We wash rooftop solar arrays under contract and sell equipment to other crews. Pole work is slow and puts people on wet roofs, so we want a radio-controlled solar panel cleaning robot that drives on the panels.

1. Clean at least 1,000 mm in one pass, without missed strips, at 18 m/min or more.
2. Work on wet, framed modules: slopes to 15 degrees free, to 20 degrees on a safety rope. Stay put when power fails.
3. Nothing hard may touch the glass.
4. One operator steers it from a distance. It must stop itself before it drives off the array, and an emergency stop must cut all motion without software.
5. Water comes by garden hose with a G1/2 connection, at up to 10 bar. Use no more than 3 l/min at 3 bar. The wet hose pulls down with 30 N where it connects, and must not be driven over in turns.
6. Work 4 hours per charge at an average draw of 160 W.
7. Bristle wear must be made up by at least 10 mm of height setting. The brush is replaced on site.
8. Weigh no more than 45 kg ready to work. Two people carry it; whatever lifts out by hand may travel separately. Each carrying point takes 200 N upward.
9. Fit our van racks: 1,200 mm long, 1,450 mm wide, 350 mm high.
10. It lives in sun and spray; every electrical unit needs IP65.
11. We plan 200 a year, at a build cost of about €4,500 each.
12. We are a sheet-metal and machining shop. Tooling money is €15,000 for the whole product, and our edge tumbler takes nothing longer than 300 mm.

The designer's answer:

## What the wet slope asks

I size the drive at the 45 kg limit on 20 degrees. Gravity pulls 45 × 9.81 × sin 20° = 151 N. The hose adds 30 N and the brush up to 50 N, so 231 N in all. The other hard cases are a 30 N hose on a long lever, 10 bar in a rotating joint, and a wide head overhanging the front.

## Choosing the layout

| Question | Chosen | Alternative | Why it loses |
|---|---|---|---|
| Ground contact | Two rubber tracks, 60 mm wide | Four wheels | 441 N on four small patches, and a small wheel drops into the gaps between modules |
| Brush | One roller across the front | Two 520 mm discs | The head grows from 220 to 520 mm deep; 1,068 mm overall becomes about 1,370 |
| Hose | Free-swinging arm on top | Fixed inlet at the tail | The first half turn lays the hose in the tracks' path |
| Holding | Self-locking worm gearboxes | Planetary gearboxes with brakes | Two more brakes to buy, wire and seal |
| Side covers | Vacuum forming | Injection moulding | A mould for a 500 mm cover would consume the tooling money |

The 5.5 kg battery sits at the rear, 347 mm behind the front track axle. I estimate the head at 9.6 kg and, to be safe, place all its weight at the roller, 252 mm ahead of that axle. The moments are 1,909 and 2,419 kg mm, so the battery cancels most of the overhang before the drives and chassis count.

## Tracks that climb, turn and hold

The wheel has 24 notches at 15 mm pitch, so its pitch radius is 57.3 mm. On the slope each track needs 231 / 2 × 0.0573 = 6.6 N m. A pivot turn at a friction of 0.6 adds 0.6 × 441 × 0.33 / 4 / 0.42 = 52 N per track, or 3.0 N m. That makes 9.6 N m.

A 150 W, 3,000 rpm motor gives 0.48 N m. Through 50:1 at 55% efficiency this becomes 13 N m; I rate the drive at 12, with a 20 N m peak. At 60 rpm the robot covers 360 mm/s, or 21.6 m/min. The worm wastes power but is also the brake.

Each drive wheel stands midway between two 6002 bearings, 62 mm apart, so track tension stays out of the gearbox. The front idler slides 5 mm to tighten and 24 mm to release the track. At peak torque in reverse, both runs pull on its folded fork with 2 × 349 N plus about 100 N of preload. A fork 26 mm high would have little to spare: 800 × 65.4 / 4 / (26 × 4² / 6) = 189 MPa, against 215 MPa yield. If it bends, the track slackens and the worm may no longer hold the robot, so the fork is 36 mm high: 800 × 65.4 / 4 / (36 × 4² / 6) = 136 MPa.

## A head that rests on wedges

The head hinges on two 12 mm pins and swings from 5 degrees down to 20 up. Beside each hinge a finger rests on a brass wedge, moved by an M6 screw that is reached through the nose. Ten turns lower the roller by 150 × sin 5° = 13 mm.

Six sleeves of 186 mm give 1,116 mm of brush, with staggered tufts closing the joints. If the whole 94 N head weight lay on the bristles, a friction of 0.4 would ask 94 × 0.4 × 0.06 = 2.3 N m. The 140 W gear motor gives 3 N m at 333 rpm through an equal-ratio toothed belt.

Rubber skids guard the glass. At the lowest setting they stand 5 mm above it, and the end plates 12 mm.

## Water through a turning joint

The arm is 25 mm square tube, and the hose pulls 601 mm from the swivel. Within the tube, bending stress is highest at the hose slot, at about 14 MPa. At the swivel the moment is 18 N m, or about 510 N on each of two bearings 35.5 mm apart. Two O-rings enclose the water groove between them. A tell-tale hole leads leaks out above the lid; with the nose downhill on slopes over 7 degrees, some water may stand on the sealed lower bearing.

Six nozzles of 0.4 l/min use 2.4 l/min at 3 bar.

## Power, stopping and wiring

The bought battery holds 25.9 V × 30 Ah = 777 Wh, enough for 4.9 hours at 160 W. The emergency stop breaks the contactor's coil circuit, which removes power from all three motor drivers; the radio stays live.

Six ultrasonic sensors look for the edge. The front ones stand 132 mm ahead of the front axle, the rear ones 79 mm behind the drive axle. Reversing is the worse case: 79 / 360 = 0.22 s from detection to edge.

Drivers and controller sit in a sealed box, wired on the bench, with every outside lead on a plug. Brush motor and head sensors have separate leads, so the motor's phases share neither jacket nor gland with the edge sensors' lines.

## Making 200 a year

| Pieces | Material | Process and what it asks |
|---|---|---|
| Side and outer plates, tray, shell, hood, end plates | Aluminium 5052-H32 | Laser, with folding or rolling where needed; housing holes in side and outer plates bored afterwards |
| Cross members, beam, arm, angle and channel brackets | Aluminium 6063-T6 | Sawn stock sections, drilled in jigs |
| Housings, drive wheels, pivot block, lugs | Aluminium 6061-T6 | Turned or milled |
| Shafts, roller stubs, pins, spindle | Stainless 303 | Turned |
| Forks, handle brackets | Stainless 304 | Laser and fold |
| Idlers, road wheels | Acetal | Turned, bearings pressed in |
| Lid and hatch; shrouds | ASA | Routed flat; formed with 3 degrees of draft |
| Belt cover | PA12 | Powder printed, no tool |
| Tracks | EPDM on a bought aramid belt | Moulded in our own tool |
| Height wedges | Brass C360 | Sawn and tapped |

The track mould takes first call on the tooling money. One forming plug makes both shrouds back to back. The end plates fit the tumbler; plates and folded sheets over 300 mm have their exposed edges broken by machine or by hand.

## Building and servicing it

Tray, members and side plates form the frame. Wheels and gearboxes follow, then the tracks and outer plates. Control box, battery, shrouds and deck go in from above. The head is built separately and pinned on, and its two plugs and water tube are connected last.

For new brush sleeves, three screws free the right end plate with its bearing. The splash disc and spring follow, and the sleeves slide off.

## Check against the brief

- **Width and speed:** met, 1,116 mm and 21.6 m/min. The head's ends may sag about 2 mm; even brush contact is to be tested.
- **Slopes:** torque met, 9.6 of 12 N m. Wet grip at 15 and 20 degrees is to be tested. The gearboxes are rated self-locking; holding on the slope without power is to be tested. The safety rope ties to 16 mm eyes in the side plates; their load when it catches a slide must still be worked out.
- **Glass:** met on flat glass at every brush setting; crossing module frames is to be tested. A head dropped from its upper stop lands hard on bristles and wedges; to be tested.
- **Radio control and edge stop:** to be tested, above all in reverse. Going forward, the head already overhangs when the sensors react.
- **Emergency stop:** met at the button on the robot's rear wall, by the contactor circuit; missed for the operator at a distance. A stop by radio passes through software, so a separate radio stop must open the contactor's coil circuit without software, also when its signal ends, and leave it open until the operator restarts. Its receiver, a place for its antenna outside the metal body, its supply and its leads are still to be worked out.
- **Water:** G1/2 met; 2.4 l/min met. The 30 N pull is met: 18,030 / 765 = 24 MPa in the spindle's neck, against about 190 MPa yield. The 10 bar proof test and hose behaviour in turns are to be tested.
- **Running time:** met with a new battery, 4.9 hours at the stated draw; once it holds less than 640 / 777 = 82%, it must be replaced.
- **Brush:** met, 13 mm of setting and replacement on site.
- **Mass:** estimated at 36 kg from similar cleaners; adding up the pieces gives about 41 kg. To be weighed.
- **Carrying:** met for the bracket; the bought handle is to be proof-loaded. At 45 kg, with the battery out, each handle lifts 194 N. At 200 N its bracket sees 200 × 25 / 155 = 32 MPa, against 215 MPa yield. Without the battery the robot is nose-heavy: the head's 9.6 kg lie about 226 mm ahead of the front track axle, the other 26.2 kg about 186 mm behind it. With the arm straight back, the centre of gravity is (26.2 × 186 − 9.6 × 226) / 35.8 = 76 mm behind that axle. Lest the robot pitch and be dropped, the handles stand there. Nuts on their brackets would meet the idler, so the bracket screws have low heads inside and threads in the outer plates. The masses are partly estimated, so the balance in the hands is to be tested.
- **Van:** met with the arm straight back: 1,068 × 1,296 × 310 mm.
- **IP65:** met by the ratings of the bought units, except that the makers of emergency stop, start button and lamp must confirm it for the backs too, which lie inside the body; the control box, with our own gasket and sockets in its walls, is to be spray-tested. The body itself is vented and drains. Sun: not shown; how hot battery and control box become must be calculated and measured.
- **Cost and tooling:** not costed; both must be priced against €4,500 and €15,000 before release. Stock sections, bought drives, folded sheet and the shared forming plug serve them.

The head plugs stand in the open, where a knock can break them. This stays open: they need a guard, which isn't in the model yet.

The model does not yet contain the separate radio stop, which is required before release.

design.py (build123d, millimetres) builds the pieces and their assembly, and ends with product, the parts list, where each made piece names the folder of its shop programs. Its other words: bodies: what moves as one, the first standing still; joins: how the copies of a body hold; joints: a tree, each at 0 in the pose drawn; stops: copies that meet at the end of a range; couples: gears, screws, belts and cables; rolls: how it runs on the floor; springs: their two ends; cables: drawn only; order: each copy with the way it comes from, and how far; show: about six seconds of the product at work; along: threaded on before the wire is fixed; yearly: how many are made in a year; spec: the ratings, loads, sizes and flows of such a product; drives: what moves each axis; tools: tool points with their payload. Part 1 of 5:

FILE: design.py
from functools import cache
from math import cos, pi, radians, sin, tan

from build123d import *


# Tracked solar panel cleaner. x points rearward, the glass is z = 0, the left side is -y.
# Screws into metal are set with medium thread locker, water threads with sealant; all ball bearings are sealed
SIDES = LEFT, RIGHT = -1, 1

# ---- Threads and bearings
PITCH = {3: 0.5, 4: 0.7, 5: 0.8, 6: 1.0}
CLEAR = {3: 3.4, 4: 4.5, 5: 5.5, 6: 6.6}
SINK_D = {4: 9, 5: 11.2}  # ISO 10642 heads
BEARINGS = {"6000": (10, 15.1, 26, 8), "6002": (15, 20.4, 32, 9), "6004": (20, 27, 42, 12)}  # bore, inner ring, outside, width
KEY, PULLEY_KEY = (5, 25, 3, 2.3), (3, 16, 1.8, 1.4)  # DIN 6885 A: width, length, depth in the shaft, depth in the hub
LEAD_IN = 0.5
EDGE_BREAK = 0.3  # cut edges that a hand meets are milled back so far on long plates and folded sheets; small pieces are tumbled

# ---- Frame
FRAME_Y, PLATE_T = 170, 5
SIDE_Y = FRAME_Y + PLATE_T
PROFILE, PORT_D, PORT_THREAD = 20, 4.2, 16  # 20-series slotted section
FLOOR_Z, TRAY_T, TRAY_GAP = 22, 2.5, 0.3
FRONT_X, REAR_X, FRONT_WALL_Z = -238, 251, 158  # inside of the tray
DECK_Z, SHELL_T, SKIRT_Z, SKIRT_PLAY = 174, 1.5, 141, 0.3
SKIRT_Y = SIDE_Y + SKIRT_PLAY
BROW_X, TAIL_X, NOSE_X, NOSE_ANGLE, NOSE_LIP_Z = -232, 255, -301, 38, 109
LID_T, LID_BEVEL, SEAM_X, SEAM_GAP = 6, 3, 120, 2
LID_Z = DECK_Z + LID_T
ROPE_EYE, ROPE_EYE_D = (272, 152), 16
PIVOT_X, PIVOT_BOLT = -95, (38, 49)
BOX_X, BOX_BOLT = -38, (78, 88)
FRONT_MEMBER = (FRONT_X + PROFILE / 2, 52)
FLOOR_MEMBERS = [(BOX_X + s * BOX_BOLT[0], FLOOR_Z + PROFILE / 2) for s in SIDES]
TOP_Z = DECK_Z - SHELL_T - PROFILE / 2
PIVOT_MEMBERS = [(PIVOT_X + s * PIVOT_BOLT[0], TOP_Z) for s in SIDES]
REAR_MEMBER = (REAR_X - PROFILE / 2, TOP_Z)
LOW_MEMBERS, TOP_MEMBERS = [FRONT_MEMBER, *FLOOR_MEMBERS], [*PIVOT_MEMBERS, REAR_MEMBER]
TRAY_BOLT_Y, FRONT_BOLT_Y, DRAINS, DRAIN_D = 130, 45, [(x, s * 60) for x in (-200, 90) for s in SIDES], 10
OPENING_X, OPENING_Y = (124, 230), 112  # battery opening under the hatch
BUTTON, LAMP = (16, 10), (36, -10)
LATCH = (212, 0)
SMALL_PANEL_D, LARGE_PANEL_D, PANEL_PLAY, PANEL_NUT_T = 16, 22, 0.3, 4
SWITCH_Y, SWITCH_Z = 140, 130
GLAND_AT, GLAND_M16, GLAND_L = (-258, 118), (16, 1.5), (8, 25)  # in each cheek: the brush motor's lead leaves on the left, the edge sensors' on the right
WALL_LEAD_Y, WALL_LEAD_HOLE = 90, 20  # where these leads pass the front wall
HATCH_KNUCKLE, HATCH_LEAF_T, HATCH_BOLT_X = 5, 1, 7.5  # piano hinge along the seam
HATCH_AXIS = (SEAM_X, 0, LID_Z + HATCH_KNUCKLE / 2)
LID_BOLT_Y, HATCH_BOLT_Y, TAPPING_PILOT = (-150, -50, 50, 150), (-130, -30, 30, 130), 2.3
HATCH_OPEN, HATCH_LIP = 175, 8  # the lip overhangs the tail, for the fingers

# ---- Running gear
TRACK_Y, TRACK_W, TRACK_PITCH, WHEEL_TEETH = 210, 60, 15, 24
WHEEL_D, BAND_T, TREAD_T, TREAD_GAP = 112, 4, 4, 6
TOOTH_D, TOOTH_W, RIB_W, RIB_H, CORD_T, CORD_W = 7.2, 26, 8, 7, 1, 56
SIPE_W, SIPE_DEPTH, CORD_NOSE_W = 1, 3, 1.2  # 50 Shore A, siped for wet glass: 15 degrees of slope free, 20 on a rope through the rope eyes
PITCH_R = round(WHEEL_TEETH * TRACK_PITCH / (2 * pi), 1)  # the cords lie on the pitch line
AXLE_Z = WHEEL_D / 2 + BAND_T + TREAD_T
IDLER_X, WHEELBASE = -170, 330
DRIVE_X = IDLER_X + WHEELBASE  # drives and battery lie at the rear, against the overhang of head and hose
SPAN = 2 * (TRACK_Y - SIDE_Y)  # between side plate and outer plate
OUTER_Y, OUTER_R, OUTER_T = SIDE_Y + SPAN, 40, 6
DRIVE_W, HUB_W, HUB_RECESS_D, NOTCH_D, GROOVE_D, RIB_GROOVE_W = 38, 31.6, 26, 8, 96, 9
HUB_SEAT, SEAL_SLEEVE_L = 32, 10  # the hub floats between collar and seal sleeve
LIGHTENING_D, LIGHTENING_R, LIGHTENINGS = 24, 31, 6
IDLER_W, IDLER_BORE, RELIEF_W, IDLER_BEARING_Y = 52, 27, 27, 25.4
ROAD_X, ROAD_D, ROAD_WAIST, ROAD_BORE = (-52, 13, 78), 48, 32, 22
ROAD_Z = BAND_T + TREAD_T + ROAD_D / 2
PLASTIC_GRIP = 0.1  # bearings in acetal; a shoulder and a spacer also shut each one in
SLIP, JOURNAL_GRIP, HOUSING_GRIP, AXLE_THREAD = 0.03, 0.01, 0.01, 14  # keyed hubs and standing rings slide on; pressed journals are k5, housings M7
SERVICE_PLAY = 0.02  # greased journals, whose bearing comes off by hand with its plate when track or brush is changed
SPACER_D, SPACER_L, ROAD_SPACER_D, ROAD_SPACER_L, SPACER_PLAY = 19, 5, 14, 8.9, 0.2
POST, POST_X, JACK_L = 16, (-71, 45), 55  # the front post carries the jack screw
POST_SPIGOT, POST_THREAD = (10, 4), 16  # the posts' spigots locate the outer plate, in holes bored together with the housings' seats
WASHER_6, POST_WASHER = (12, 6.4, 1.6), (17, 6.4, 3)  # the thick one bridges a spigot's hole
FORK_T, FORK_BEND, FORK_W, FORK_H, FORK_REACH = 4, 5, 69.4, 36, 64  # its back bears both runs of the track on the jack screw's tip
TAKE_UP, RELEASE = 5, 24  # the idler's travel; the track's rib clears all rims from 22 of release on
GUIDE_D, GUIDE_L, GUIDE_PLAY = 8, 6, 0.2  # the axle's inner end slides on a shoulder screw, so the track is set from outside alone
HOUSING_D, HOUSING_FLATS, HOUSING_T, HOUSING_BOSS, HOUSING_L, HOUSING_PCD = 78, 60, 6, 42, 14, 65
PILOT_D, PILOT_L, PILOT_HOLE = 38, 4.5, 38.2  # bored H7 in the outer plates; cut wider in the end plates, which stand far apart
SEAL_LAND, SEAL_W, END_SEAL_D, END_SEAL_W = 20, 5, 28, 4  # the lip seal stands in the boss, between the water and the bearing
BEARING_FLOOR = END_SEAL_W - PILOT_L
BEARING_FACE = BEARING_FLOOR + BEARINGS["6002"][3]  # how far a housed bearing stands off its plate
GEAR_W, GEAR_BORE, WORM_RISE, GEAR_NECK, GEAR_RATIO = 63, 14, 30, 55, 50  # size 030 worm gearbox
GEAR_FACE, GEAR_SPIGOT, GEAR_PILOT_L = 29.5, 55, 2.5  # its 55 h8 spigot and the inner housing's pilot enter one H7 bore of the side plate from both sides
GEAR_Y = FRAME_Y - GEAR_FACE
MOTOR_D, MOTOR_L, MOTOR_BOLT, MOTOR_FLANGE_T = 57, 110, 47.14, 5  # NEMA 23 face
OUTER_WINDOWS, OUTER_WINDOW_H = [(-135, -85), (-61, -12), (-2, 32), (60, 115)], 40

# ---- Shrouds
SHROUD_X, SHROUD_Y, SHROUD_Z = (-241, 252), (178.5, 258), (25, 143)
SHROUD_T, SHROUD_DRAFT, SHROUD_CORNER, SHROUD_EDGE = 2.5, 3, 18, 10  # the walls lean enough to leave the forming tool
SHROUD_CUTS = [((-250, 80), (-205, 25)), ((178, 25), (260, 71))]
HANDLE_X, HANDLE_L, HANDLE_LEG, HANDLE_BAR = -94, 120, 32, 10  # at the centre of gravity without battery; it lies flat; folded up, it leaves 110 by 35 for the hand
HANDLE_Y, HANDLE_PITCH, HANDLE_FOOT_W, HANDLE_FOOT_T = 232, 96, 13, 7  # the screws of its two feet
HANDLE_PIN_Y, HANDLE_PIN_H, HANDLE_PIN_D = 220, 8, 6
RECESS_X, RECESS_Y, RECESS_DEPTH, RECESS_SLOPE = (-187, 228), 244, 1.5, 45  # handle and antenna lie in it, inside a raised rim
RECESS_Z = SHROUD_Z[1] - RECESS_DEPTH
SHROUD_POSTS = [(-220, SHROUD_Z[1] - SHROUD_T - POST / 2), (212, RECESS_Z - SHROUD_T - POST / 2)]  # each shroud lies on two posts of its own
SHROUD_HOLE, SHROUD_WASHER = 9, (16, 6.4, 2)  # it grows in the sun under rubber-faced washers
BRACKET_T, BRACKET_L, BRACKET_REACH, BRACKET_BOLT_Z, BRACKET_BOLT_X = 3, 120, 32, 94, (-30, 0, 30)
BRACKET_Z, BOSS_D, BOSS_H, BOSS_SPIGOT, BOSS_PLAY, BOSS_HOLE = 137, 15, 7, 8, 0.1, 20  # the handle's feet stand on steel bosses, which pass the shroud with play
HANDLE_Z = BRACKET_Z + BOSS_H
ANTENNA_AT, ANTENNA_SIZE, ANTENNA_R = (131, -202), (54, 46, 7), 6
SHELF_Z, SHELF_T, SHELF_BOLT_X, SHELF_THREAD, SHELF_PLAY = 140.5, 8, 18, 13, 2  # the antenna's shelf is bolted to the side plate; the shroud lifts off past it
LEAD_HOLE, SHELF_NOTCH, SKIRT_NOTCH = 12, (16, 3), (28, 11)  # a signal plug passes the hole before its slit grommet goes in
ANTENNA_LEAD_Z, SHELF_REACH = SHELF_Z + ANTENNA_SIZE[2] / 2, ANTENNA_SIZE[1] / 2 - ANTENNA_AT[1] - SIDE_Y

# ---- Edge sensors
SENSOR_SIZE, SENSOR_BOLT, SENSOR_LEAD = (20, 42, 52), 14, 46
FRONT_SENSOR = (-302, 627, 89)  # these follow the side of the array
FRONT_BRACKET_Y, FRONT_BRACKET_BOLT_Y, FRONT_BRACKET_LEG, FRONT_BRACKET_T = (545, 590), (556, 579), 25, 5
TRACK_SENSOR = (FRONT_SENSOR[0], 248, FRONT_SENSOR[2])  # these watch the glass ahead of each track
TRACK_BRACKET, TRACK_BRACKET_BOLT = (25, 20, 3), 7
REAR_SENSOR, REAR_BRACKET_BOLT_Z = (239, TRACK_Y, 102), (117, 126)

# ---- The head's two plugs stand in the open behind the hood, outboard of the shrouds
HEAD_SOCKET_AT, SOCKET_ANGLE, SOCKET_BRACKET_Z, SOCKET_BOLT_Y = (-296, -335, 62), (40, 40, 3), (45, 86), (-352, -367)
DISTRIBUTOR_Y, DISTRIBUTOR_SIZE, DISTRIBUTOR_BOLT, DISTRIBUTOR_EAR = 410, (30, 104, 18), 60, (16, 5)
TRUNK_PORT, SENSOR_PORTS = -37, (-9, 7, 23, 39)  # along its underside, where no water stands, from its middle outward

# ---- Head hinge and height stop
HINGE_X, HINGE_Z, HEAD_DOWN, HEAD_UP = -272, 88, 5, 20
PIN_D, PIN_PLAY, PIN_L, PIN_HEAD, PIN_NECK, RING_HOLE, CLIP_HOLE = 12, 0.12, 27, (18, 3), (9, 10), 3.5, 2.1  # the pin stays free in a bush that closes when it is pressed in
LUG_Y, LUG_T, LUG_R, BUSH_D = 177.5, 10, 15, 16
FOOT_T, FOOT_W, FOOT_BOLTS = 9, 48, (21, 39)
PIN_Y = LUG_Y + LUG_T + 0.5
CLIP_Y, RING_Z = FRAME_Y - 1.5, 8.5
STOP_Y = 140  # one stop beside each hinge, so that the head's weight bends neither cross member nor beam
STOP_L, STOP_T, STOP_LEG, STOP_Z, STOP_BOLT_Y = 50, 3, 20, (34, 74), 18  # channel 40 x 20 x 3
WEDGE_W, WEDGE_H, WEDGE_ANGLE = 20, 24, 15  # one turn of its screw moves the brush 1.3 mm; it bottoms with the skids 5 above the glass
HEIGHT_SCREW_OUT, HEIGHT_SCREW_L, WAVE_T, KEY_HOLE = 11, 50, 0.5, 10  # threaded up to its head, where the wedge rides; set from above, by a key through the nose
FINGER_W, FINGER_T, FINGER_OUT, FINGER_Z, FINGER_H, FINGER_R = 24, 3, 54, 50, 14, 6

# ---- Brush head
HEAD_Y, END_T, RIM = 600, 6, 2.5
END_Y = HEAD_Y - END_T
HOOD_X, HOOD_TOP, HOOD_R, HOOD_SLOPE, HOOD_T, HOOD_BEND = (-488, -316), 140, 145, 33, 1.5, 3
FRONT_LIP_Z, REAR_LIP_Z, HOOD_PLAY = 86, 68, 0.5
CLEAT_SIZE, CLEAT_Z, CLEAT_BOLT = (12, 16, 22), 98, 5.5  # ties the hood's front lip to each end plate
HOOD_MID = sum(HOOD_X) / 2
BEAM_X = HOOD_X[1] - HOOD_T - PROFILE / 2
BEAM_SLOTS = [HINGE_Z + s * PROFILE / 2 for s in SIDES]
FEED_ANGLE, FEED_Y, FEED_NOTCH = 13, 20, (10, 19)
BULKHEAD_H, BULKHEAD_DROP, BULKHEAD_REACH, PIPE_IN = 7, 13.5, 20, 14  # the soft tube ends here, on top of the hood; the elbow's arm lies under it
PIPE_WALL, PIPE_KNEE_Z, PIPE_SLOPE, PIPE_RADII = 1, 88, 45, (80, 20)  # a rigid pipe crosses the brush, 7 clear of the bristles
SKID = [(-455, 65, 3), (-487, 65, 3), (-487, 40.5, 2), (-506, 40.5, 1), (-484, 23, 10), (-455, 20.5, 4)]
SKID_T, SKID_BOLTS, SKID_SHOULDER = 10, [(-476, 43), (-466, 54)], 7
ROLLER_X, ROLLER_D = -422, 120
ROLLER_Z = ROLLER_D / 2
CORE, CORE_WALL, CORE_Y, SLEEVES, SLEEVE_D, TUFT_ROWS, TUFT_RINGS = 30, 2, 571, 6, 50, 18, 10
SLEEVE_L, ROLLER_FLOAT = 186, 1.5  # the idle journal floats in its bearing
SPRING_D, SPRING_WIRE, SPRING_COILS, SPRING_FREE = 50, 3, 3, 44  # holds the sleeves together with 40 N, and lets them grow 5 in the sun
SPRING_L = 2 * CORE_Y - SLEEVES * SLEEVE_L
BOND_LINE, COLLAR_T, SPIGOT_L, SPIGOT_BORE, CROSS_PIN, CROSS_PIN_AT = 0.1, 3, 45, (20, 22), 6, 14  # square spigots, bonded with both journals lying in line in V-blocks
SPIGOT, SPIGOT_END, TUBE_Y = CORE - 2 * (CORE_WALL + BOND_LINE), -COLLAR_T - SPIGOT_L, CORE_Y - COLLAR_T
DISC_D, DISC_T = 52, 6
BELT_PITCH, PULLEY_TEETH, PULLEY_D, BELT_CENTRES, BELT_FALL = 5, 18, 27.4, 85, 10  # 10 AT5/260 belt
PULLEY_W, PULLEY_HUB, PULLEY_HUB_D, PULLEY_BORE, PULLEY_THREAD, BELT_W = 15, 8, 20, 10, 10, 10  # keyed, hubs inward
PULLEY_Y, PULLEY_L, PULLEY_WASHER = END_Y - BEARING_FLOOR, PULLEY_HUB + PULLEY_W, (15, 4.3, 1.2)  # the roller's pulley clamps the locating bearing
BRUSH_MOTOR = (ROLLER_X + BELT_CENTRES * cos(radians(BELT_FALL)), ROLLER_Z - BELT_CENTRES * sin(radians(BELT_FALL)))
BRUSH_MOTOR_D, BRUSH_MOTOR_L, BRUSH_MOTOR_PCD, BRUSH_MOTOR_PILOT = 42, 155, 35, (22, 2)
MOTOR_PLATE_T, MOTOR_PLATE_REACH, BELT_TRAVEL = 5, 50, 4
MOTOR_CLAMPS = (28, 44)  # from the motor toward the roller, open between the belt's two runs
COVER_DEPTH, COVER_T, COVER_Z, COVER_EDGE, COVER_FOOT = 26, 2.5, (22, 80), 5, 4
COVER_NOSE = [(-484, COVER_Z[1]), (-509, 63), (-509, 38), (-455, 28)]
COVER_BOLTS = [(-472, 68), (-464, 41), (-347, 71)]
SPRAY, SPRAY_D, SPRAY_WALL, SPRAY_Y, PLUG_THREAD, PLUG_M8 = (-495, 48), 12, 2.5, 604, 10, (8, 1)
NOZZLES, NOZZLE_PITCH, NOZZLE_AIM, FEED_BORE = 6, 192, 75, 5  # aimed ahead, so that each fan is still 240 wide with the head at its lowest
NOZZLE_Y = [(k - (NOZZLES - 1) / 2) * NOZZLE_PITCH for k in range(NOZZLES)]
BAR, BAR_D, BAR_WALL = (-514, 96), 28, 2
CLAMP_Y, CLAMP_W, CLAMP_R, CLAMP_EYE_R, CLAMP_PLAY, CLAMP_BOLT_Y, CLAMP_THREAD = 318, 20, 19, 10.5, 0.4, 5, 8
BACKER_SIZE, DRIVER_WAY, CLIP_PLACES, CLIP_HOLES = (120, 18, 5), 9, (-380, -270, -150, 0, 150, 330, 510), (5.5, 11)

# ---- Pivot and hose arm; heights count from the deck
BASE_SIZE, BLOCK_SIZE, BLOCK_CORNER, BLOCK_EDGE = (94, 116, 13), (92, 112, 50), 22, 2
FLOOR_RELIEF, LOWER_FLOOR_Z, LOWER_SEAT_Z, SEAL_STEP_Z, SEAL_BORE, UPPER_SEAT_Z = (26, 2), 3.5, 4, 21.5, 34, 38  # stepped, so that the lower O-ring passes the port
COAT_ROOM = 0.04  # the seal bores are cut so much wider, and are hard anodised to size, so that no bare aluminium stands in the water
TELL_TALE_D, TELL_TALE_Z, TELL_TALE_FALL = 4, 13.5, 7
BLOCK_POCKETS, BLOCK_POCKET = (13, 39), (22, 34)  # from below
PORT_Y, PORT_Z, PORT_BORE, PORT_DEPTH, G18 = 12, 25.5, 6, 8, (9.73, 0.907)  # G1/8 outlet
CAP_D, CAP_T, CAP_PCD, CAP_THREAD, CAP_BORE, CAP_RELIEF = 66, 3, 54, 9, 26, (36, 0.5)
SEAL_PLAY, O_RING_Z, O_CORD, O_GROOVE, WATER_GROOVE, SPINDLE_BORE = 0.1, (17.5, 33), 2, (1.65, 2.7), (26, 6), 8
NECK_M20, NECK_TOP, TOP_M16, TOP_RELIEF, SPINDLE_TOP = (20, 1), 93.5, (16, 1.5), (13.5, 2.5), 108
ARM_SPACER_D, ARM_NUT = 25, (32, 6)  # the KM4 nut clamps hub, spacer and upper bearing
ARM, ARM_WALL, ARM_Z, ARM_REACH, ARM_SWING = 25, 2, 74, 580, -35
ARM_ROOT, ARM_HUB_W = 18, 32
HOSE_SLOT, HOSE_SLOT_W, HOSE_D, TRIM_T = (255, 365), 16, 12, 1.5
TUBE_PLAY, ARM_SPIGOT_L = 0.3, 50
ELBOW_Z, NIPPLE_X, COUPLING_X = 123, 30, (88, 146)
INLET_SPIGOT, INLET_COLLAR, INLET_BARB, INLET_BEAD, INLET_BORE, INLET_BOLT = 30, (28, 6), (9.5, 20), (10.5, 6), 6, (15, 6)
INLET_SPOT_D, INLET_SPOT_Y = 8, 5  # spot face, on which the drill for the cross bolt starts square
G12, INLET_RELIEF, INLET_L = (20.96, 1.814), (18, 3.5), 21  # G1/2 male, ISO 228

# ---- Battery and electrics
VOLTS = 25.9
BATTERY_X, BATTERY_SIZE, BATTERY_SOCKET, BATTERY_BEVEL = 177, (100, 200, 130), (-32, -80), 4
CRADLE_PLAY, CRADLE_WALL_Y, CRADLE_TAB, CRADLE_BOLT, CRADLE_EAR = 1, 75, 40, (60, 88), 20
CRADLE_WALL_H, CRADLE_TAB_H, CRADLE_FLARE = (40, 54), (102, 130), 25  # straight part and top; the flares open wider than the hatch's opening
STRAP_Y, STRAP_W, STRAP_T, STRAP_SLOT_Z = 45, 25, 1.5, 24
BOX_SIZE, BOX_WALL, BOX_FLOOR, BOX_POST, BOX_LID_H, BOX_LID_BOLT = (140, 200, 75), 4, 3, 16, 12, (62, 92)
GASKET_T, GASKET_SET, LID_STOP_D = 3, 2, 7  # closed-cell EPDM, squeezed by a third when the lid stands on its stops
BOX_Z = FLOOR_Z + PROFILE
MOUNT_Z, MOUNT_T, MOUNT_SIZE = 7, 3, (122, 184)
MOUNT_BOLTS = [(x, s * y) for x, y in ((22, 87), (-55, 30)) for s in SIDES]
MODULE_Z, MODULE_H, EAR_T, EAR_OUT = MOUNT_Z + MOUNT_T, 22, 2, 4
DRIVER_X, DRIVERS = -16, {"left": -61, "brush": 0, "right": 61}
DRIVER_SIZE, DRIVER_EARS = (64, 50), [(28, 20), (-28, -20)]
CONTACTOR_AT, CONTACTOR_SIZE, BUS_AT, BUS_SIZE = (43, -56), (30, 30), (41, 0), (40, 45)
BARS, WAYS = ("minus", "out", "fuse", "in"), 5  # the fuse block's rows, front to rear; the fuses stand clear of the board's edge
FUSED = {"left": 2, "brush": 3, "right": 4, "board": 5}  # the way of each fuse, and of the output behind it
FUSE_SIZE, FUSE_BLADE, FUSE_PITCH, TERMINAL_H = (9.1, 3.8, 8), (3, 0.8, 7), 5, 4  # Micro2 blade fuse
BOARD_SIZE, BOARD_T, BOARD_BOLT, BOARD_HOLE, BOARD_SPACER = (80, 132), 1.6, (20, 30.5), 3.2, 40
BOARD_Z = MODULE_Z + BOARD_SPACER
POWER_Z, POWER_DEPTH, SUPPLY_Y = 24, 10, 55
SIGNAL_Z, SIGNAL_DEPTH, SIGNAL_THREAD, SIGNAL_PLUG_L, VENT = 55, 8, 12, 34, (-1, 24)
WALL_SOCKETS = {"left rear sensor": (1, -55), "lamp": (1, -11), "start": (1, 11), "stop": (1, 33), "right rear sensor": (1, 55),
                "head sensors": (-1, -24), "antenna": (1, -33)}  # rear or front wall, y; each faces its socket on the board
SOCKETS = WALL_SOCKETS | {"coil": (-1, -56), "brush driver": (-1, 0), "supply": (-1, 56)}
SUPPLY_D, POWER_D, TRUNK_D, CORE_D, BRANCH_D, SIGNAL_D, COAX_D, WIRE_D, PIGTAIL_D, TUBE_D, PLUG_IN = 10, 7.5, 5, 4.5, 3, 3.5, 2.5, 1.6, 1.2, 8, 6

UP, DOWN, FORE, AFT = (0, 0, 1), (0, 0, -1), (-1, 0, 0), (1, 0, 0)
ON_BASE = (Align.CENTER, Align.CENTER, Align.MIN)
CUT = Mode.SUBTRACT


# ======== Shared features
def out(side):
    return (0, side, 0)


def seat(point, way, x_way=None):
    """A place whose z points along way."""
    return Location(Plane(origin=point, z_dir=way, x_dir=x_way or (AFT if abs(way[0]) < 0.5 else UP)))


def polar(radius, angle, centre=(0, 0)):
    return (centre[0] + radius * cos(radians(angle)), centre[1] + radius * sin(radians(angle)))


def bolt_circle(pcd, start, centre=(0, 0)):
    return [polar(pcd / 2, start + 90 * k, centre) for k in range(4)]


def corners(x, y):
    return [(i * x, j * y) for j in SIDES for i in SIDES]


def swung(point, angle):
    """Where a point (x, z) of the head lies with the head raised by angle."""
    v = Vector(point[0] - HINGE_X, point[1] - HINGE_Z).rotate(Axis.Z, -angle)
    return (HINGE_X + v.X, HINGE_Z + v.Y)


def rod(d, z0, z1, mode=Mode.ADD):
    with Locations((0, 0, min(z0, z1))):
        Cylinder(d / 2, abs(z1 - z0), align=ON_BASE, mode=mode)


def block(xs, ys, zs, mode=Mode.ADD):
    with Locations((sum(xs) / 2, sum(ys) / 2, sum(zs) / 2)):
        Box(*(abs(b - a) for a, b in (xs, ys, zs)), mode=mode)


def holes(places, d, depth=None):
    with Locations(*places):
        Hole(d / 2, depth)


def blind(d, depth):
    """A drilled hole from z = 0 down, with the drill's point."""
    rod(d, 0, -depth, CUT)
    with Locations(Pos(0, 0, -depth) * Rot(180, 0, 0)):
        Cone(d / 2, 0, 0.3 * d, align=ON_BASE, mode=CUT)


def tapped(places, d, depth, pitch=None):
    """Blind threads; the core hole runs two pitches further."""
    pitch = pitch or PITCH[d]
    with Locations(*places):
        rod(d, 0, -depth, CUT)
        blind(round(d - pitch, 1), depth + 2 * pitch)


def rims(builder, *where):
    """The circular edges about z of these (diameter, height)."""
    return [e for e in builder.edges().filter_by(GeomType.CIRCLE) for d, z in where
            if abs(2 * e.radius - d) < 0.005 and (e.arc_center - Vector(0, 0, z)).length < 0.005]


def outline(*points):
    """A polygon of (x, y) or (x, y, corner radius)."""
    with BuildSketch() as sketch:
        Polygon(*[p[:2] for p in points], align=None)
        for p in points:
            if len(p) > 2:
                fillet(sketch.vertices().sort_by_distance((*p[:2], 0))[0], p[2])
    return sketch.sketch


def strip(points, t):
    """The section of a folded sheet: its right-hand face runs through points; a third figure is the inner radius, else t."""
    ways = [(Vector(b[:2]) - Vector(a[:2])).normalized() for a, b in zip(points, points[1:])]
    lefts = [Vector(-w.Y, w.X) for w in ways]
    outer, inner = [], []
    for k, (p, a, b) in enumerate(zip(points, [lefts[0], *lefts], [*lefts, lefts[-1]])):
        q = Vector(p[:2]) + (a + b) * (t / (1 + a.dot(b)))
        radius = [p[2] if len(p) > 2 else t] if 0 < k < len(points) - 1 else []
        leftward = a.cross(b).Z > 0
        outer.append((*p[:2], *[r + t if leftward else r for r in radius]))
        inner.append((q.X, q.Y, *[r if leftward else r + t for r in radius]))
    return outline(*outer, *inner[::-1])


def hexagon(flats, z0, z1, mode=Mode.ADD):
    with BuildSketch(Plane.XY.offset(z0)) as section:
        RegularPolygon(flats / 2, 6, major_radius=False)
    extrude(section.sketch, z1 - z0, dir=UP, mode=mode)


def keyseat(key, d, z):
    width, length, depth, _ = key
    with BuildSketch(Plane.YZ.offset(d / 2 - depth)) as slot:
        with Locations((0, z)):
            SlotOverall(length, width, rotation=90)
    extrude(slot.sketch, width, dir=AFT, mode=CUT)


def keyway(key, bore, reach):
    block((0, bore / 2 + key[3]), (-key[0] / 2, key[0] / 2), (-reach, reach), CUT)


def round_the_loop(centres, radius, pitch, teeth):
    """One place for each tooth of a belt on two equal wheels, at x = 0 and x = centres; y points outward."""
    straight, half = round(centres / pitch), teeth // 2
    run = [Pos(k * pitch, radius) for k in range(straight)] + [Pos(centres, 0) * Rot(0, 0, -180 * k / half) * Pos(0, radius) for k in range(half)]
    return run + [Pos(centres, 0) * Rot(0, 0, 180) * place for place in run]


def loop(centres, inner, outer):
    with BuildSketch() as sketch:
        with Locations((centres / 2, 0)):
            SlotCenterToCenter(centres, 2 * outer)
            SlotCenterToCenter(centres, 2 * inner, mode=CUT)
    return sketch.sketch


def slotted_section(cells):
    """20-series section, 6 mm slots; one or two cells high."""
    half = PROFILE / 2
    slot = [(3.1, half), (3.1, 8.2), (5.5, 8.2), (5.5, 6.6), (2.9, 4)]
    void = [(8.2, 2.9), (6, 2.9), (2.9, 6)]
    centres = [(k - (cells - 1) / 2) * PROFILE for k in range(cells)]
    with BuildSketch() as sketch:
        RectangleRounded(PROFILE, cells * PROFILE, 1.5)
        with Locations(*[Pos(0, c) * Rot(0, 0, a) for c in centres for a in (90, -90)], Pos(0, centres[-1]), Pos(0, centres[0]) * Rot(0, 0, 180)):
            Polygon(*slot[::-1], *[(-x, y) for x, y in slot], align=None, mode=CUT)
        with Locations(*[(0, c) for c in centres]):
            Circle(PORT_D / 2, mode=CUT)
        if cells == 2:
            upper = void + [(-x, y) for x, y in void[::-1]]
            Polygon(*upper, *[(-x, -y) for x, y in upper], align=None, mode=CUT)
    return sketch.sketch


def both_ends(half_length, at=(0, 0)):
    return [seat((*at, s * half_length), (0, 0, s)) for s in SIDES]


UP_STOP = swung((HINGE_X - 20, HINGE_Z + LUG_R + 5), HEAD_UP)  # a screw head that the raised lug meets
WALL_X = FRONT_X - TRAY_T
HEIGHT_SCREW_X = WALL_X - HEIGHT_SCREW_OUT
NOSE_Z = DECK_Z - (BROW_X - NOSE_X) * tan(radians(NOSE_ANGLE))


def under_nose(x, gap):
    return (x, DECK_Z - (BROW_X - x) * tan(radians(NOSE_ANGLE)) - gap / cos(radians(NOSE_ANGLE)))


# ======== Chassis
SIDE_PLATE_TAPS = [(REAR_SENSOR[0], z) for z in REAR_BRACKET_BOLT_Z]
LEAD_HOLES = [(REAR_SENSOR[0], REAR_SENSOR[2] - SENSOR_LEAD), (ANTENNA_AT[0], ANTENNA_LEAD_Z)]
SHELF_BOLTS = [(ANTENNA_AT[0] + s * SHELF_BOLT_X, SHELF_Z - SHELF_T / 2) for s in SIDES]


def axle_holes(seat_d, slot_w):
    """What side plate and outer plate share."""
    with BuildSketch() as sketch:
        with Locations((DRIVE_X, AXLE_Z)):
            Circle(seat_d / 2)
        with Locations(*[(x, ROAD_Z) for x in ROAD_X]):
            Circle(CLEAR[5] / 2)
        with Locations(*[(x, AXLE_Z) for x in POST_X]):
            Circle(POST_SPIGOT[0] / 2)
        with Locations((IDLER_X + (RELEASE - TAKE_UP) / 2, AXLE_Z)):
            SlotCenterToCenter(RELEASE + TAKE_UP, slot_w)
    return sketch.sketch


def make_side_plate():
    top, bottom, rear, cheek = DECK_Z - 2 * SHELL_T, FLOOR_Z - TRAY_T, REAR_X + TRAY_T, HINGE_X - 24
    eye_x, eye_z = ROPE_EYE
    with BuildPart() as plate:
        with BuildSketch():
            add(outline((WALL_X, bottom, 5), (rear, bottom, 5), (rear, eye_z - ROPE_EYE_D, 5), (eye_x, eye_z - ROPE_EYE_D), (eye_x, eye_z + ROPE_EYE_D), (rear, top),
                        (BROW_X + 2, top), (*under_nose(cheek, 4), 5), (cheek, HINGE_Z - 18, 8), (WALL_X, 40, 8)))
            with Locations(ROPE_EYE):
                Circle(ROPE_EYE_D)
            add(axle_holes(GEAR_SPIGOT, GUIDE_D + GUIDE_PLAY), mode=CUT)
        extrude(amount=PLATE_T)
        holes([ROPE_EYE], ROPE_EYE_D)
        holes([(HINGE_X, HINGE_Z)], PIN_D)
        holes(LOW_MEMBERS + TOP_MEMBERS, CLEAR[5])
        holes(bolt_circle(HOUSING_PCD, 45, (DRIVE_X, AXLE_Z)), CLEAR[6])
        holes(LEAD_HOLES, LEAD_HOLE)
        holes([UP_STOP], CLEAR[6])
        holes(SIDE_PLATE_TAPS, 4)
        holes(SHROUD_POSTS, POST_SPIGOT[0] + PANEL_PLAY)
        holes(SHELF_BOLTS, CLEAR[4])
        holes([GLAND_AT], GLAND_M16[0])
    return plate.part


def outer_windows():  # the one behind the front post lets a spanner reach the jack screw and its lock nut
    with BuildSketch() as windows:
        for x0, x1 in OUTER_WINDOWS:
            with Locations(((x0 + x1) / 2, AXLE_Z)):
                RectangleRounded(x1 - x0, OUTER_WINDOW_H, 6)
    return windows.sketch


def make_outer_plate():
    with BuildPart() as plate:
        with BuildSketch():
            with Locations((IDLER_X + WHEELBASE / 2, AXLE_Z)):
                SlotCenterToCenter(WHEELBASE, 2 * OUTER_R)
            add(axle_holes(PILOT_D, CLEAR[6]), mode=CUT)
            add(outer_windows(), mode=CUT)
        extrude(amount=OUTER_T)
        holes(bolt_circle(HOUSING_PCD, 45, (DRIVE_X, AXLE_Z)), 6)
        holes([(HANDLE_X + x, BRACKET_BOLT_Z) for x in BRACKET_BOLT_X], 5)
    return plate.part


def make_cross_member():
    with BuildPart() as member:
        extrude(slotted_section(1), FRAME_Y, both=True)
        with Locations(*both_ends(FRAME_Y)):
            rod(5, 0, -PORT_THREAD, CUT)
    return member.part


def make_floor_tray():
    bottom, rear = FLOOR_Z - TRAY_T, REAR_X + TRAY_T
    with BuildPart() as tray:
        with BuildSketch(Plane.XZ):
            add(strip([(WALL_X, FRONT_WALL_Z), (WALL_X, bottom), (rear, bottom), (rear, DECK_Z - 2)], TRAY_T))
        extrude(amount=FRAME_Y - TRAY_GAP, both=True)
        holes([(x, s * TRAY_BOLT_Y) for x, _ in FLOOR_MEMBERS for s in SIDES] + [(BATTERY_X + x, y) for x, y in corners(*CRADLE_BOLT)], CLEAR[5])
        holes(DRAINS, DRAIN_D)
        holes([seat((WALL_X, s * y, FRONT_MEMBER[1]), FORE) for y in (FRONT_BOLT_Y, STOP_Y - STOP_BOLT_Y, STOP_Y + STOP_BOLT_Y) for s in SIDES], CLEAR[5], TRAY_T)
        holes([seat((rear, s * TRAY_BOLT_Y, TOP_Z), AFT) for s in SIDES], CLEAR[5], TRAY_T)
        holes([seat((rear, s * SWITCH_Y, SWITCH_Z), AFT) for s in SIDES], LARGE_PANEL_D + PANEL_PLAY, TRAY_T)
        holes([seat((WALL_X, s * WALL_LEAD_Y, GLAND_AT[1]), FORE) for s in SIDES], WALL_LEAD_HOLE, TRAY_T)
    return tray.part


def battery_opening():
    with BuildSketch() as opening:
        with Locations((sum(OPENING_X) / 2, 0)):
            RectangleRounded(OPENING_X[1] - OPENING_X[0], 2 * OPENING_Y, 4)
    return opening.sketch


def make_shell():
    flat_y, outer_y, bend_x = SKIRT_Y - SHELL_T, SKIRT_Y + SHELL_T, BROW_X + 6
    nose = [(NOSE_X, NOSE_Z), (NOSE_X, NOSE_LIP_Z)]
    with BuildPart() as shell:
        with BuildSketch(Plane.XZ):
            add(strip([(TAIL_X, DECK_Z), (BROW_X, DECK_Z), *nose], SHELL_T))
        extrude(amount=outer_y, both=True)
        with BuildSketch(Plane.XZ.offset(flat_y), Plane.XZ.offset(-outer_y)):  # only the nose reaches over the cheeks
            start = under_nose(BROW_X - 4, 0)
            below = polar(10, NOSE_ANGLE - 90, start)
            Polygon(polar(10, NOSE_ANGLE + 90, start), below, (TAIL_X, below[1]), (TAIL_X, LID_Z), align=None)
        extrude(amount=outer_y - flat_y, mode=CUT)
        with BuildSketch(Plane.YZ.offset(bend_x)):
            add(strip([(outer_y, SKIRT_Z), (outer_y, DECK_Z), (-outer_y, DECK_Z), (-outer_y, SKIRT_Z)], SHELL_T))
        extrude(amount=TAIL_X - bend_x)
        with BuildSketch(Plane.XZ.offset(SKIRT_Y), Plane.XZ.offset(-outer_y)):
            brow, tip = under_nose(BROW_X - 6, 2), under_nose(NOSE_X + 4, 2)
            Polygon((bend_x, SKIRT_Z), (bend_x, brow[1]), brow, tip, (tip[0], tip[1] - 3), (SHROUD_X[0] - 4, SKIRT_Z), align=None)
        extrude(amount=SHELL_T)
        with BuildSketch(Plane.XY.offset(DECK_Z)):
            add(battery_opening())
        extrude(amount=-SHELL_T, mode=CUT)
        holes([(PIVOT_X + x, y, DECK_Z) for x, y in corners(*PIVOT_BOLT)], CLEAR[5], SHELL_T)
        with BuildSketch(Plane.XZ.offset(SKIRT_Y)):  # the skirt comes down over the antenna's grommet
            with Locations((ANTENNA_AT[0], SKIRT_Z)):
                RectangleRounded(SKIRT_NOTCH[0], 2 * SKIRT_NOTCH[1], 4)
        extrude(amount=SHELL_T, mode=CUT)
        key_x, key_z = under_nose(HEIGHT_SCREW_X, 0)
        holes([Pos(key_x, s * STOP_Y, key_z) * Rot(0, -NOSE_ANGLE, 0) for s in SIDES], KEY_HOLE, SHELL_T)  # over the height screws
        holes([(*at, DECK_Z) for at in (BUTTON, LAMP)], SMALL_PANEL_D + PANEL_PLAY, SHELL_T)
        holes([seat((x, 0, z), out(RIGHT)) for x, z in TOP_MEMBERS], CLEAR[5], outer_y)
    return shell.part


def cover_plate(x0, x1, outer_x):
    """Lid or hatch: bevelled on all edges but the seam."""
    with BuildPart() as plate:
        block((x0, x1), (-SIDE_Y, SIDE_Y), (0, LID_T))
        fillet([e for e in plate.edges().filter_by(Axis.Z) if abs(e.center().X - outer_x) < 0.1], 6)
        chamfer([e for e in plate.edges().group_by(Axis.Z)[-1] if abs(e.center().X - (x0 + x1 - outer_x)) > 0.1], LID_BEVEL)
    return plate.part


def make_lid():
    with BuildPart() as lid:
        add(cover_plate(BROW_X, SEAM_X - SEAM_GAP / 2, BROW_X))
        with BuildSketch():
            with Locations((PIVOT_X, 0)):
                RectangleRounded(BASE_SIZE[0] + 2, BASE_SIZE[1] + 2, 5)
        extrude(amount=LID_T, mode=CUT)
        holes([BUTTON, LAMP], SMALL_PANEL_D + PANEL_PLAY)
        holes([(SEAM_X - HATCH_BOLT_X, y) for y in LID_BOLT_Y], TAPPING_PILOT)
    return lid.part


def make_hatch():
    with BuildPart() as hatch:
        add(cover_plate(SEAM_X + SEAM_GAP / 2, TAIL_X + HATCH_LIP, TAIL_X + HATCH_LIP))
        holes([LATCH], SMALL_PANEL_D + PANEL_PLAY)
        holes([(SEAM_X + HATCH_BOLT_X, y) for y in HATCH_BOLT_Y], TAPPING_PILOT)
    return hatch.part


@cache
def shroud_plug(inset, bottom=SHROUD_Z[0]):
    """Both shrouds back to back, as they are formed; y = 0 is the right one's inner edge."""
    top, floor, width, lean = SHROUD_Z[1] - inset, RECESS_Z - inset, SHROUD_Y[1] - SHROUD_Y[0], tan(radians(SHROUD_DRAFT))
    with BuildPart() as plug:
        for z in (top, bottom):
            grow = (SHROUD_Z[1] - z) * lean - inset
            with BuildSketch(Plane.XY.offset(z)):
                with Locations((sum(SHROUD_X) / 2, -5)):
                    RectangleRounded(SHROUD_X[1] - SHROUD_X[0] + 2 * grow, 2 * (width + 5 + grow), SHROUD_CORNER + grow)
        loft(ruled=True)
        fillet(plug.edges().group_by(Axis.Z)[-1], SHROUD_EDGE - inset)
        for z in (floor, top + 1):
            grow = inset * tan(radians(45 - RECESS_SLOPE / 2)) + (z - floor) * tan(radians(RECESS_SLOPE))
            with BuildSketch(Plane.XY.offset(z)):
                with Locations((sum(RECESS_X) / 2, -5)):
                    RectangleRounded(RECESS_X[1] - RECESS_X[0] + 2 * grow, 2 * (RECESS_Y - SHROUD_Y[0] + 5 + grow), 10 + grow)
        loft(ruled=True, mode=CUT)
    return plug.part


@cache
def make_right_shroud():
    with BuildPart() as shroud:
        add(shroud_plug(0))
        add(shroud_plug(SHROUD_T, SHROUD_Z[0] - 1), mode=CUT)
        split(bisect_by=Plane.XZ, keep=Keep.BOTTOM)
        with BuildSketch(Plane.XZ):
            for a, b in SHROUD_CUTS:
                Polygon(a, (a[0], 0), (b[0], 0), b, align=None)
        extrude(amount=-2 * SPAN, mode=CUT)
        holes([(HANDLE_X + s * HANDLE_PITCH / 2, HANDLE_Y - SHROUD_Y[0]) for s in SIDES], BOSS_HOLE)
        holes([(x, TRACK_Y - SHROUD_Y[0]) for x, _ in SHROUD_POSTS], SHROUD_HOLE)
    return shroud.part


def antenna_window():
    """Open toward the body; y = 0 is the left shroud's inner edge."""
    with BuildSketch() as window:
        with Locations((ANTENNA_AT[0], 0)):
            RectangleRounded(ANTENNA_SIZE[0] + 2 * SHELF_PLAY, 2 * (SIDE_Y + SHELF_REACH + SHELF_PLAY - SHROUD_Y[0]), ANTENNA_R + SHELF_PLAY)
    return window.sketch


def make_left_shroud():
    with BuildPart() as shroud:
        add(mirror(make_right_shroud(), Plane.XZ, mode=Mode.PRIVATE))
        extrude(antenna_window(), SHROUD_Z[1], mode=CUT)
    return shroud.part


def make_antenna_shelf():  # y = 0 lies on the side plate
    x = ANTENNA_SIZE[0] / 2
    with BuildPart() as shelf:
        with BuildSketch():
            add(outline((x, 0), (-x, 0), (-x, -SHELF_REACH, ANTENNA_R), (x, -SHELF_REACH, ANTENNA_R)))
            RectangleRounded(SHELF_NOTCH[0], 2 * SHELF_NOTCH[1], 2, mode=CUT)  # for the grommet's rim
        extrude(amount=SHELF_T)
        tapped([seat((s * SHELF_BOLT_X, 0, SHELF_T / 2), out(RIGHT)) for s in SIDES], 4, SHELF_THREAD)
    return shelf.part


def make_handle_bracket():
    drop = BRACKET_Z - BRACKET_BOLT_Z
    with BuildPart() as bracket:
        with BuildSketch(Plane.YZ):
            add(strip([(0, -drop - 9), (0, 0), (-BRACKET_REACH, 0)], BRACKET_T))
        extrude(amount=BRACKET_L / 2, both=True)
        holes([(s * HANDLE_PITCH / 2, HANDLE_Y - OUTER_Y) for s in SIDES], BOSS_SPIGOT)
        holes([seat((x, 0, -drop), out(RIGHT)) for x in BRACKET_BOLT_X], CLEAR[5])
    return bracket.part


def make_handle_boss():  # its spigot locates it in the bracket, to which it is TIG welded
    with BuildPart() as boss:
        rod(BOSS_D, 0, BOSS_H)
        rod(BOSS_SPIGOT - BOSS_PLAY, -BRACKET_T, 0)
        chamfer(rims(boss, (BOSS_SPIGOT - BOSS_PLAY, -BRACKET_T)), LEAD_IN)
        holes([(0, 0)], 5)
    return boss.part


def make_rear_sensor_bracket():
    reach, rise = REAR_SENSOR[1] - SIDE_Y, [z - REAR_SENSOR[2] for z in REAR_BRACKET_BOLT_Z]
    with BuildPart() as bracket:
        with BuildSketch(Plane.YZ):
            add(strip([(0, rise[-1] + 6), (0, 0), (reach + SENSOR_SIZE[1] / 2, 0)], BRACKET_T))
        extrude(amount=SENSOR_SIZE[0] / 2, both=True)
        holes([(0, reach + s * SENSOR_BOLT) for s in SIDES], CLEAR[4])
        holes([seat((0, 0, z), out(RIGHT)) for z in rise], CLEAR[4])
    return bracket.part


def flared_wall(inside, heights):
    """Top, knee and foot of a cradle wall's outer face."""
    foot, (knee, top) = inside / 2 + CRADLE_PLAY + TRAY_T, heights
    return [(foot + (top - knee) * tan(radians(CRADLE_FLARE)), top), (foot, knee), (foot, 0)]


def make_battery_cradle():
    wall, tab, relief = flared_wall(BATTERY_SIZE[0], CRADLE_WALL_H), flared_wall(BATTERY_SIZE[1], CRADLE_TAB_H), 3
    x = wall[0][0]
    with BuildPart() as cradle:
        with BuildSketch():
            Rectangle(2 * (wall[-1][0] - 2 * TRAY_T - relief), 2 * CRADLE_BOLT[1])
            with Locations(*[(0, s * CRADLE_BOLT[1]) for s in SIDES]):
                RectangleRounded(2 * CRADLE_BOLT[0] + CRADLE_EAR, CRADLE_EAR, 4)
        extrude(amount=TRAY_T)
        for plane, side, half in ((Plane.XZ, wall, CRADLE_WALL_Y), (Plane.YZ, tab, CRADLE_TAB / 2)):
            with BuildSketch(plane):
                add(strip([(-u, z) for u, z in side] + side[::-1], TRAY_T))
            extrude(amount=half, both=True)
        holes(corners(*CRADLE_BOLT), CLEAR[5])
        with BuildSketch(Plane.YZ):
            with Locations((STRAP_Y, STRAP_SLOT_Z)):
                SlotCenterToCenter(STRAP_W + 1, 4)
        extrude(amount=x, both=True, mode=CUT)
    return cradle.part


# ======== Running gear
def make_track_cord():
    """The endless, rubber-skimmed woven ply that carries the pull."""
    with BuildPart() as cord:
        extrude(loop(WHEELBASE, PITCH_R - CORD_T / 2, PITCH_R + CORD_T / 2), CORD_W / 2, both=True)
    return cord.part

def make_track():
    inner, band = WHEEL_D / 2, WHEEL_D / 2 + BAND_T
    halves = round_the_loop(WHEELBASE, 0, TRACK_PITCH / 2, 2 * WHEEL_TEETH)  # at each tooth, and between them
    with BuildPart() as track:
        extrude(loop(WHEELBASE, inner, band), TRACK_W / 2, both=True)
        extrude(loop(WHEELBASE, inner - RIB_H, inner + 1), RIB_W / 2, both=True)
        with BuildSketch():
            with Locations(*round_the_loop(WHEELBASE, inner, TRACK_PITCH, WHEEL_TEETH)):
                Circle(TOOTH_D / 2)
        extrude(amount=TOOTH_W / 2, both=True)
        for row, way in enumerate(SIDES):  # two staggered rows of tread blocks
            with BuildSketch():
                add(loop(WHEELBASE, band, band + TREAD_T))
                with Locations(*[at * Pos(0, band) for at in halves[2 * row::4]]):
                    Rectangle(TREAD_GAP, 3 * TREAD_T, mode=CUT)
                with Locations(*[at * Pos(0, band + TREAD_T) for k, at in enumerate(halves) if k % 4 != 2 * row]):
                    Rectangle(SIPE_W, 2 * SIPE_DEPTH, mode=CUT)
            extrude(amount=way * TRACK_W / 2)
        for z, top in ((RIB_W / 2, PITCH_R), (CORD_W / 2, PITCH_R + CORD_T)):  # left by the mould's noses, which carry the cord, and by their ledges, which centre it
            for way in SIDES:
                with BuildSketch(Plane.XY.offset(way * z)):
                    with Locations(*[at * Pos(0, inner) for at in halves[1::2]]):
                        Rectangle(CORD_NOSE_W, 2 * (top - inner))
                extrude(amount=way * TRACK_W / 2, mode=CUT)
        add(make_track_cord(), mode=CUT)
    return track.part


HOUSING_SEAT = BEARINGS["6002"][2] - HOUSING_GRIP


def flanged_housing(hole, pilot_l):
    bore, pilot = HOUSING_SEAT, hole - SERVICE_PLAY
    with BuildPart() as housing:
        rod(pilot, -pilot_l, 0)
        rod(HOUSING_D, 0, HOUSING_T)
        rod(HOUSING_BOSS, HOUSING_T, HOUSING_L)
        rod(END_SEAL_D, -pilot_l, HOUSING_L, CUT)
        rod(bore, BEARING_FLOOR, HOUSING_L, CUT)
        chamfer(rims(housing, (pilot, -pilot_l), (END_SEAL_D, -pilot_l), (bore, HOUSING_L), (HOUSING_BOSS, HOUSING_L), (HOUSING_D, HOUSING_T)), LEAD_IN)
        Box(HOUSING_FLATS, HOUSING_FLATS, 4 * HOUSING_L, mode=Mode.INTERSECT)
        holes(bolt_circle(HOUSING_PCD, 45), CLEAR[6])
    return housing.part


def make_bearing_housing():
    return flanged_housing(PILOT_D, PILOT_L)


def make_gearbox_housing():
    return flanged_housing(GEAR_SPIGOT, GEAR_PILOT_L)


DRIVE_BORE = BEARINGS["6002"][0]
JOURNAL, FREE_JOURNAL = DRIVE_BORE + JOURNAL_GRIP, DRIVE_BORE - SERVICE_PLAY
SHAFT_KEYS = [(GEAR_Y - TRACK_Y, GEAR_BORE), (0, DRIVE_BORE)]  # middle of each key, and the diameter there
SHAFT_STEPS = (*[GEAR_Y + s * GEAR_W / 2 - TRACK_Y for s in SIDES], BEARING_FACE - SPAN / 2, -HUB_SEAT / 2, SPAN / 2)  # inner end, journal, collar, wheel seat, outer end


def make_drive_shaft():
    """The inner bearing locates it, and is pressed on by a sleeve through the housing's open back; the outer one floats."""
    start, step, collar, wheel_seat, end = SHAFT_STEPS
    with BuildPart() as shaft:
        rod(GEAR_BORE - SLIP, start, step)
        rod(JOURNAL, step, collar)
        rod(SEAL_LAND, collar, wheel_seat)
        rod(FREE_JOURNAL, wheel_seat, end)
        chamfer(rims(shaft, (GEAR_BORE - SLIP, start), (JOURNAL, step), (SEAL_LAND, collar), (FREE_JOURNAL, end)), LEAD_IN)
        for z, d in SHAFT_KEYS:
            keyseat(KEY, d, z)
    return shaft.part


def make_seal_sleeve():
    """Keeps the drive wheel on, and is the outer seal's land."""
    with BuildPart() as part:
        add(sleeve(SEAL_LAND, DRIVE_BORE, SEAL_SLEEVE_L))
        chamfer(rims(part, (SEAL_LAND, SEAL_SLEEVE_L)), 1)
        chamfer(rims(part, (DRIVE_BORE, SEAL_SLEEVE_L)), LEAD_IN)
    return part.part


def make_drive_wheel():
    bore = DRIVE_BORE
    with BuildPart() as wheel:
        rod(WHEEL_D, -DRIVE_W / 2, DRIVE_W / 2)
        with Locations(*both_ends(DRIVE_W / 2)):
            rod(HUB_RECESS_D, 0, (HUB_W - DRIVE_W) / 2, CUT)
        holes([(0, 0)], bore)
        chamfer(rims(wheel, *[(d, s * w / 2) for d, w in ((WHEEL_D, DRIVE_W), (bore, HUB_W)) for s in SIDES]), LEAD_IN)
        with BuildSketch():
            Circle(WHEEL_D)
            Circle(GROOVE_D / 2, mode=CUT)
        extrude(amount=RIB_GROOVE_W / 2, both=True, mode=CUT)
        holes(PolarLocations(WHEEL_D / 2, WHEEL_TEETH).locations, NOTCH_D)
        holes(PolarLocations(LIGHTENING_R, LIGHTENINGS, 30).locations, LIGHTENING_D)
        keyway(KEY, bore, HUB_W)
    return wheel.part


def spool(d, waist, bore, bearing, face):
    """A wheel whose two rims run beside the track's teeth, with a bearing seat in each end."""
    _, _, outside, width = BEARINGS[bearing]
    with BuildPart() as wheel:
        rod(waist, -RELIEF_W / 2, RELIEF_W / 2)
        with Locations(*both_ends(0)):
            rod(d, RELIEF_W / 2, IDLER_W / 2)
            rod(outside - PLASTIC_GRIP, face - width, IDLER_W / 2, CUT)
        holes([(0, 0)], bore)
        chamfer(rims(wheel, *[(v, s * IDLER_W / 2) for v in (d, outside - PLASTIC_GRIP) for s in SIDES]), LEAD_IN)
    return wheel.part


IDLER_HOLES = (20, 32)  # diameter, radius of their circle


def make_idler():
    with BuildPart() as idler:
        add(spool(WHEEL_D, GROOVE_D, IDLER_BORE, "6002", IDLER_BEARING_Y))
        holes(PolarLocations(IDLER_HOLES[1], LIGHTENINGS, 30).locations, IDLER_HOLES[0])
    return idler.part


def make_road_wheel():
    return spool(ROAD_D, ROAD_WAIST, ROAD_BORE, "6000", IDLER_W / 2)


def axle(bearing, thread):
    d = BEARINGS[bearing][0] - SLIP
    with BuildPart() as part:
        rod(d, -SPAN / 2, SPAN / 2)
        chamfer(part.edges().filter_by(GeomType.CIRCLE), LEAD_IN)
        tapped(both_ends(SPAN / 2), thread, AXLE_THREAD)
    return part.part


def make_idler_axle():
    return axle("6002", 6)


ROAD_AXLE_D, ROAD_SHOULDER = 12, IDLER_W / 2 - BEARINGS["6000"][3]


def make_road_axle():
    with BuildPart() as part:
        add(axle("6000", 5))
        rod(ROAD_AXLE_D, -ROAD_SHOULDER, ROAD_SHOULDER)
    return part.part


def sleeve(d, bore, length):
    with BuildPart() as part:
        rod(d, 0, length)
        holes([(0, 0)], bore)
    return part.part


def make_wheel_spacer():
    return sleeve(SPACER_D, BEARINGS["6002"][0] + SPACER_PLAY, SPACER_L)


def make_road_spacer():
    return sleeve(ROAD_SPACER_D, BEARINGS["6000"][0] + SPACER_PLAY, ROAD_SPACER_L)


def make_post():
    spigot, end = POST_SPIGOT[0] - SERVICE_PLAY, SPAN / 2 + POST_SPIGOT[1]
    with BuildPart() as post:
        Box(POST, POST, SPAN)
        rod(spigot, -end, end)
        chamfer(rims(post, *[(spigot, s * end) for s in SIDES]), LEAD_IN)
        tapped(both_ends(end), 6, POST_THREAD)
        holes([seat((0, 0, 0), AFT)], 6)
    return post.part


def make_tension_fork():
    y, r = FORK_W / 2, FORK_H / 2
    with BuildPart() as fork:
        extrude(strip([(r, y), (-FORK_REACH, y, FORK_BEND), (-FORK_REACH, -y, FORK_BEND), (r, -y)], FORK_T), r, both=True)
        fillet(fork.edges().filter_by(Axis.Y).group_by(Axis.X)[-1], r - 2)
        holes([seat((0, 0, 0), out(RIGHT))], BEARINGS["6002"][0] + 0.3)
    return fork.part


# ======== Head hinge and height stop
LUG_REACH = HINGE_X - HOOD_X[1]


def lug_section():
    with BuildSketch() as section:
        with Locations((-LUG_REACH / 2, 0)):
            Rectangle(LUG_REACH, 2 * LUG_R)
        Circle(LUG_R)
    return section.sketch


def make_head_lug():
    with BuildPart() as lug:
        extrude(lug_section(), LUG_T)
        block((-LUG_REACH, FOOT_T - LUG_REACH), (-LUG_R, LUG_R), (0, FOOT_W))
        holes([(0, 0)], BUSH_D)
        chamfer(rims(lug, (BUSH_D, 0)), LEAD_IN)
        holes([seat((FOOT_T - LUG_REACH, z - HINGE_Z, y), AFT) for y in FOOT_BOLTS for z in BEAM_SLOTS], CLEAR[5], FOOT_T)
    return lug.part


def make_hinge_pin():
    top = PIN_HEAD[1] + PIN_NECK[1]
    with BuildPart() as pin:
        rod(PIN_D - PIN_PLAY, -PIN_L, 0)
        rod(PIN_HEAD[0], 0, PIN_HEAD[1])
        rod(PIN_NECK[0], PIN_HEAD[1], top)
        chamfer(rims(pin, (PIN_D - PIN_PLAY, -PIN_L), (PIN_NECK[0], top)), 1)
        holes([seat((0, 0, RING_Z), out(RIGHT))], RING_HOLE)
        holes([seat((0, 0, CLIP_Y - PIN_Y), out(RIGHT))], CLIP_HOLE)
    return pin.part


def angle_section(leg, drop, t):
    return outline((0, 0), (0, -drop), (t, -drop), (t, -t), (leg, -t), (leg, 0))


STOP_H = STOP_Z[1] - STOP_Z[0]
WEDGE_TRAVEL = STOP_H - 2 * STOP_T - WEDGE_H
WEDGE_TOP = (WALL_X - STOP_T, STOP_Z[1] - STOP_T)  # its back slides on the channel's web
FINGER_TIP = polar(FINGER_R, -WEDGE_ANGLE, (HOOD_X[1] + FINGER_OUT - FINGER_R, FINGER_Z + FINGER_R))  # where it bears on the wedge with the head level
WEDGE_T = WEDGE_TOP[0] - FINGER_TIP[0] - (WEDGE_TOP[1] - FINGER_TIP[1]) * tan(radians(WEDGE_ANGLE))


def make_stop_bracket():
    with BuildPart() as bracket:
        block((0, STOP_LEG), (-STOP_L / 2, STOP_L / 2), (-STOP_H, 0))
        block((STOP_T, STOP_LEG), (-STOP_L / 2, STOP_L / 2), (STOP_T - STOP_H, -STOP_T), CUT)
        holes([(HEIGHT_SCREW_OUT, 0)], CLEAR[6])
        holes([seat((0, s * STOP_BOLT_Y, FRONT_MEMBER[1] - STOP_Z[1]), FORE) for s in SIDES], CLEAR[5])
    return bracket.part


def make_stop_slide():  # a wedge that rides on the height screw
    with BuildPart() as slide:
        with BuildSketch(Plane.XZ):
            Polygon((0, 0), (0, -WEDGE_H), (WEDGE_T + WEDGE_H * tan(radians(WEDGE_ANGLE)), -WEDGE_H), (WEDGE_T, 0), align=None)
        extrude(amount=WEDGE_W / 2, both=True)
        holes([(HEIGHT_SCREW_OUT - STOP_T, 0)], 6)
    return slide.part


def finger_section():
    """Thick where it leaves the beam, thin where it swings past the nose."""
    (low, high), top = BEAM_SLOTS, FINGER_Z + FINGER_H
    return outline((0, high + 8), (0, FINGER_Z), (FINGER_OUT, FINGER_Z, FINGER_R), (FINGER_OUT, top, FINGER_R), (FOOT_T, top, 9),
                   (FOOT_T, low + 5), (FINGER_T, high - 8.5, 9), (FINGER_T, high + 8))


def make_stop_finger():
    with BuildPart() as finger:
        extrude(finger_section(), FINGER_W / 2, both=True)
        holes([seat((0, z, 0), FORE) for z in BEAM_SLOTS], CLEAR[5])
    return finger.part


# ======== Brush head
BEAM_BOLTS = {"lug": [(s * (LUG_Y + y), z) for s in SIDES for y in FOOT_BOLTS for z in BEAM_SLOTS], "finger": [(s * STOP_Y, z) for z in BEAM_SLOTS for s in SIDES],
              "sensor": [(s * y, BEAM_SLOTS[0]) for s in SIDES for y in FRONT_BRACKET_BOLT_Y],
              "track sensor": [(s * TRACK_SENSOR[1] + t * TRACK_BRACKET_BOLT, BEAM_SLOTS[1]) for s in SIDES for t in SIDES],
              "socket": [(y, BEAM_SLOTS[0]) for y in SOCKET_BOLT_Y], "distributor": [(DISTRIBUTOR_Y + s * DISTRIBUTOR_BOLT, BEAM_SLOTS[0]) for s in SIDES]}
CLEAT_X, CLEAT_Y = HOOD_X[0] + HOOD_T + CLEAT_SIZE[0] / 2, END_Y - CLEAT_SIZE[1] / 2
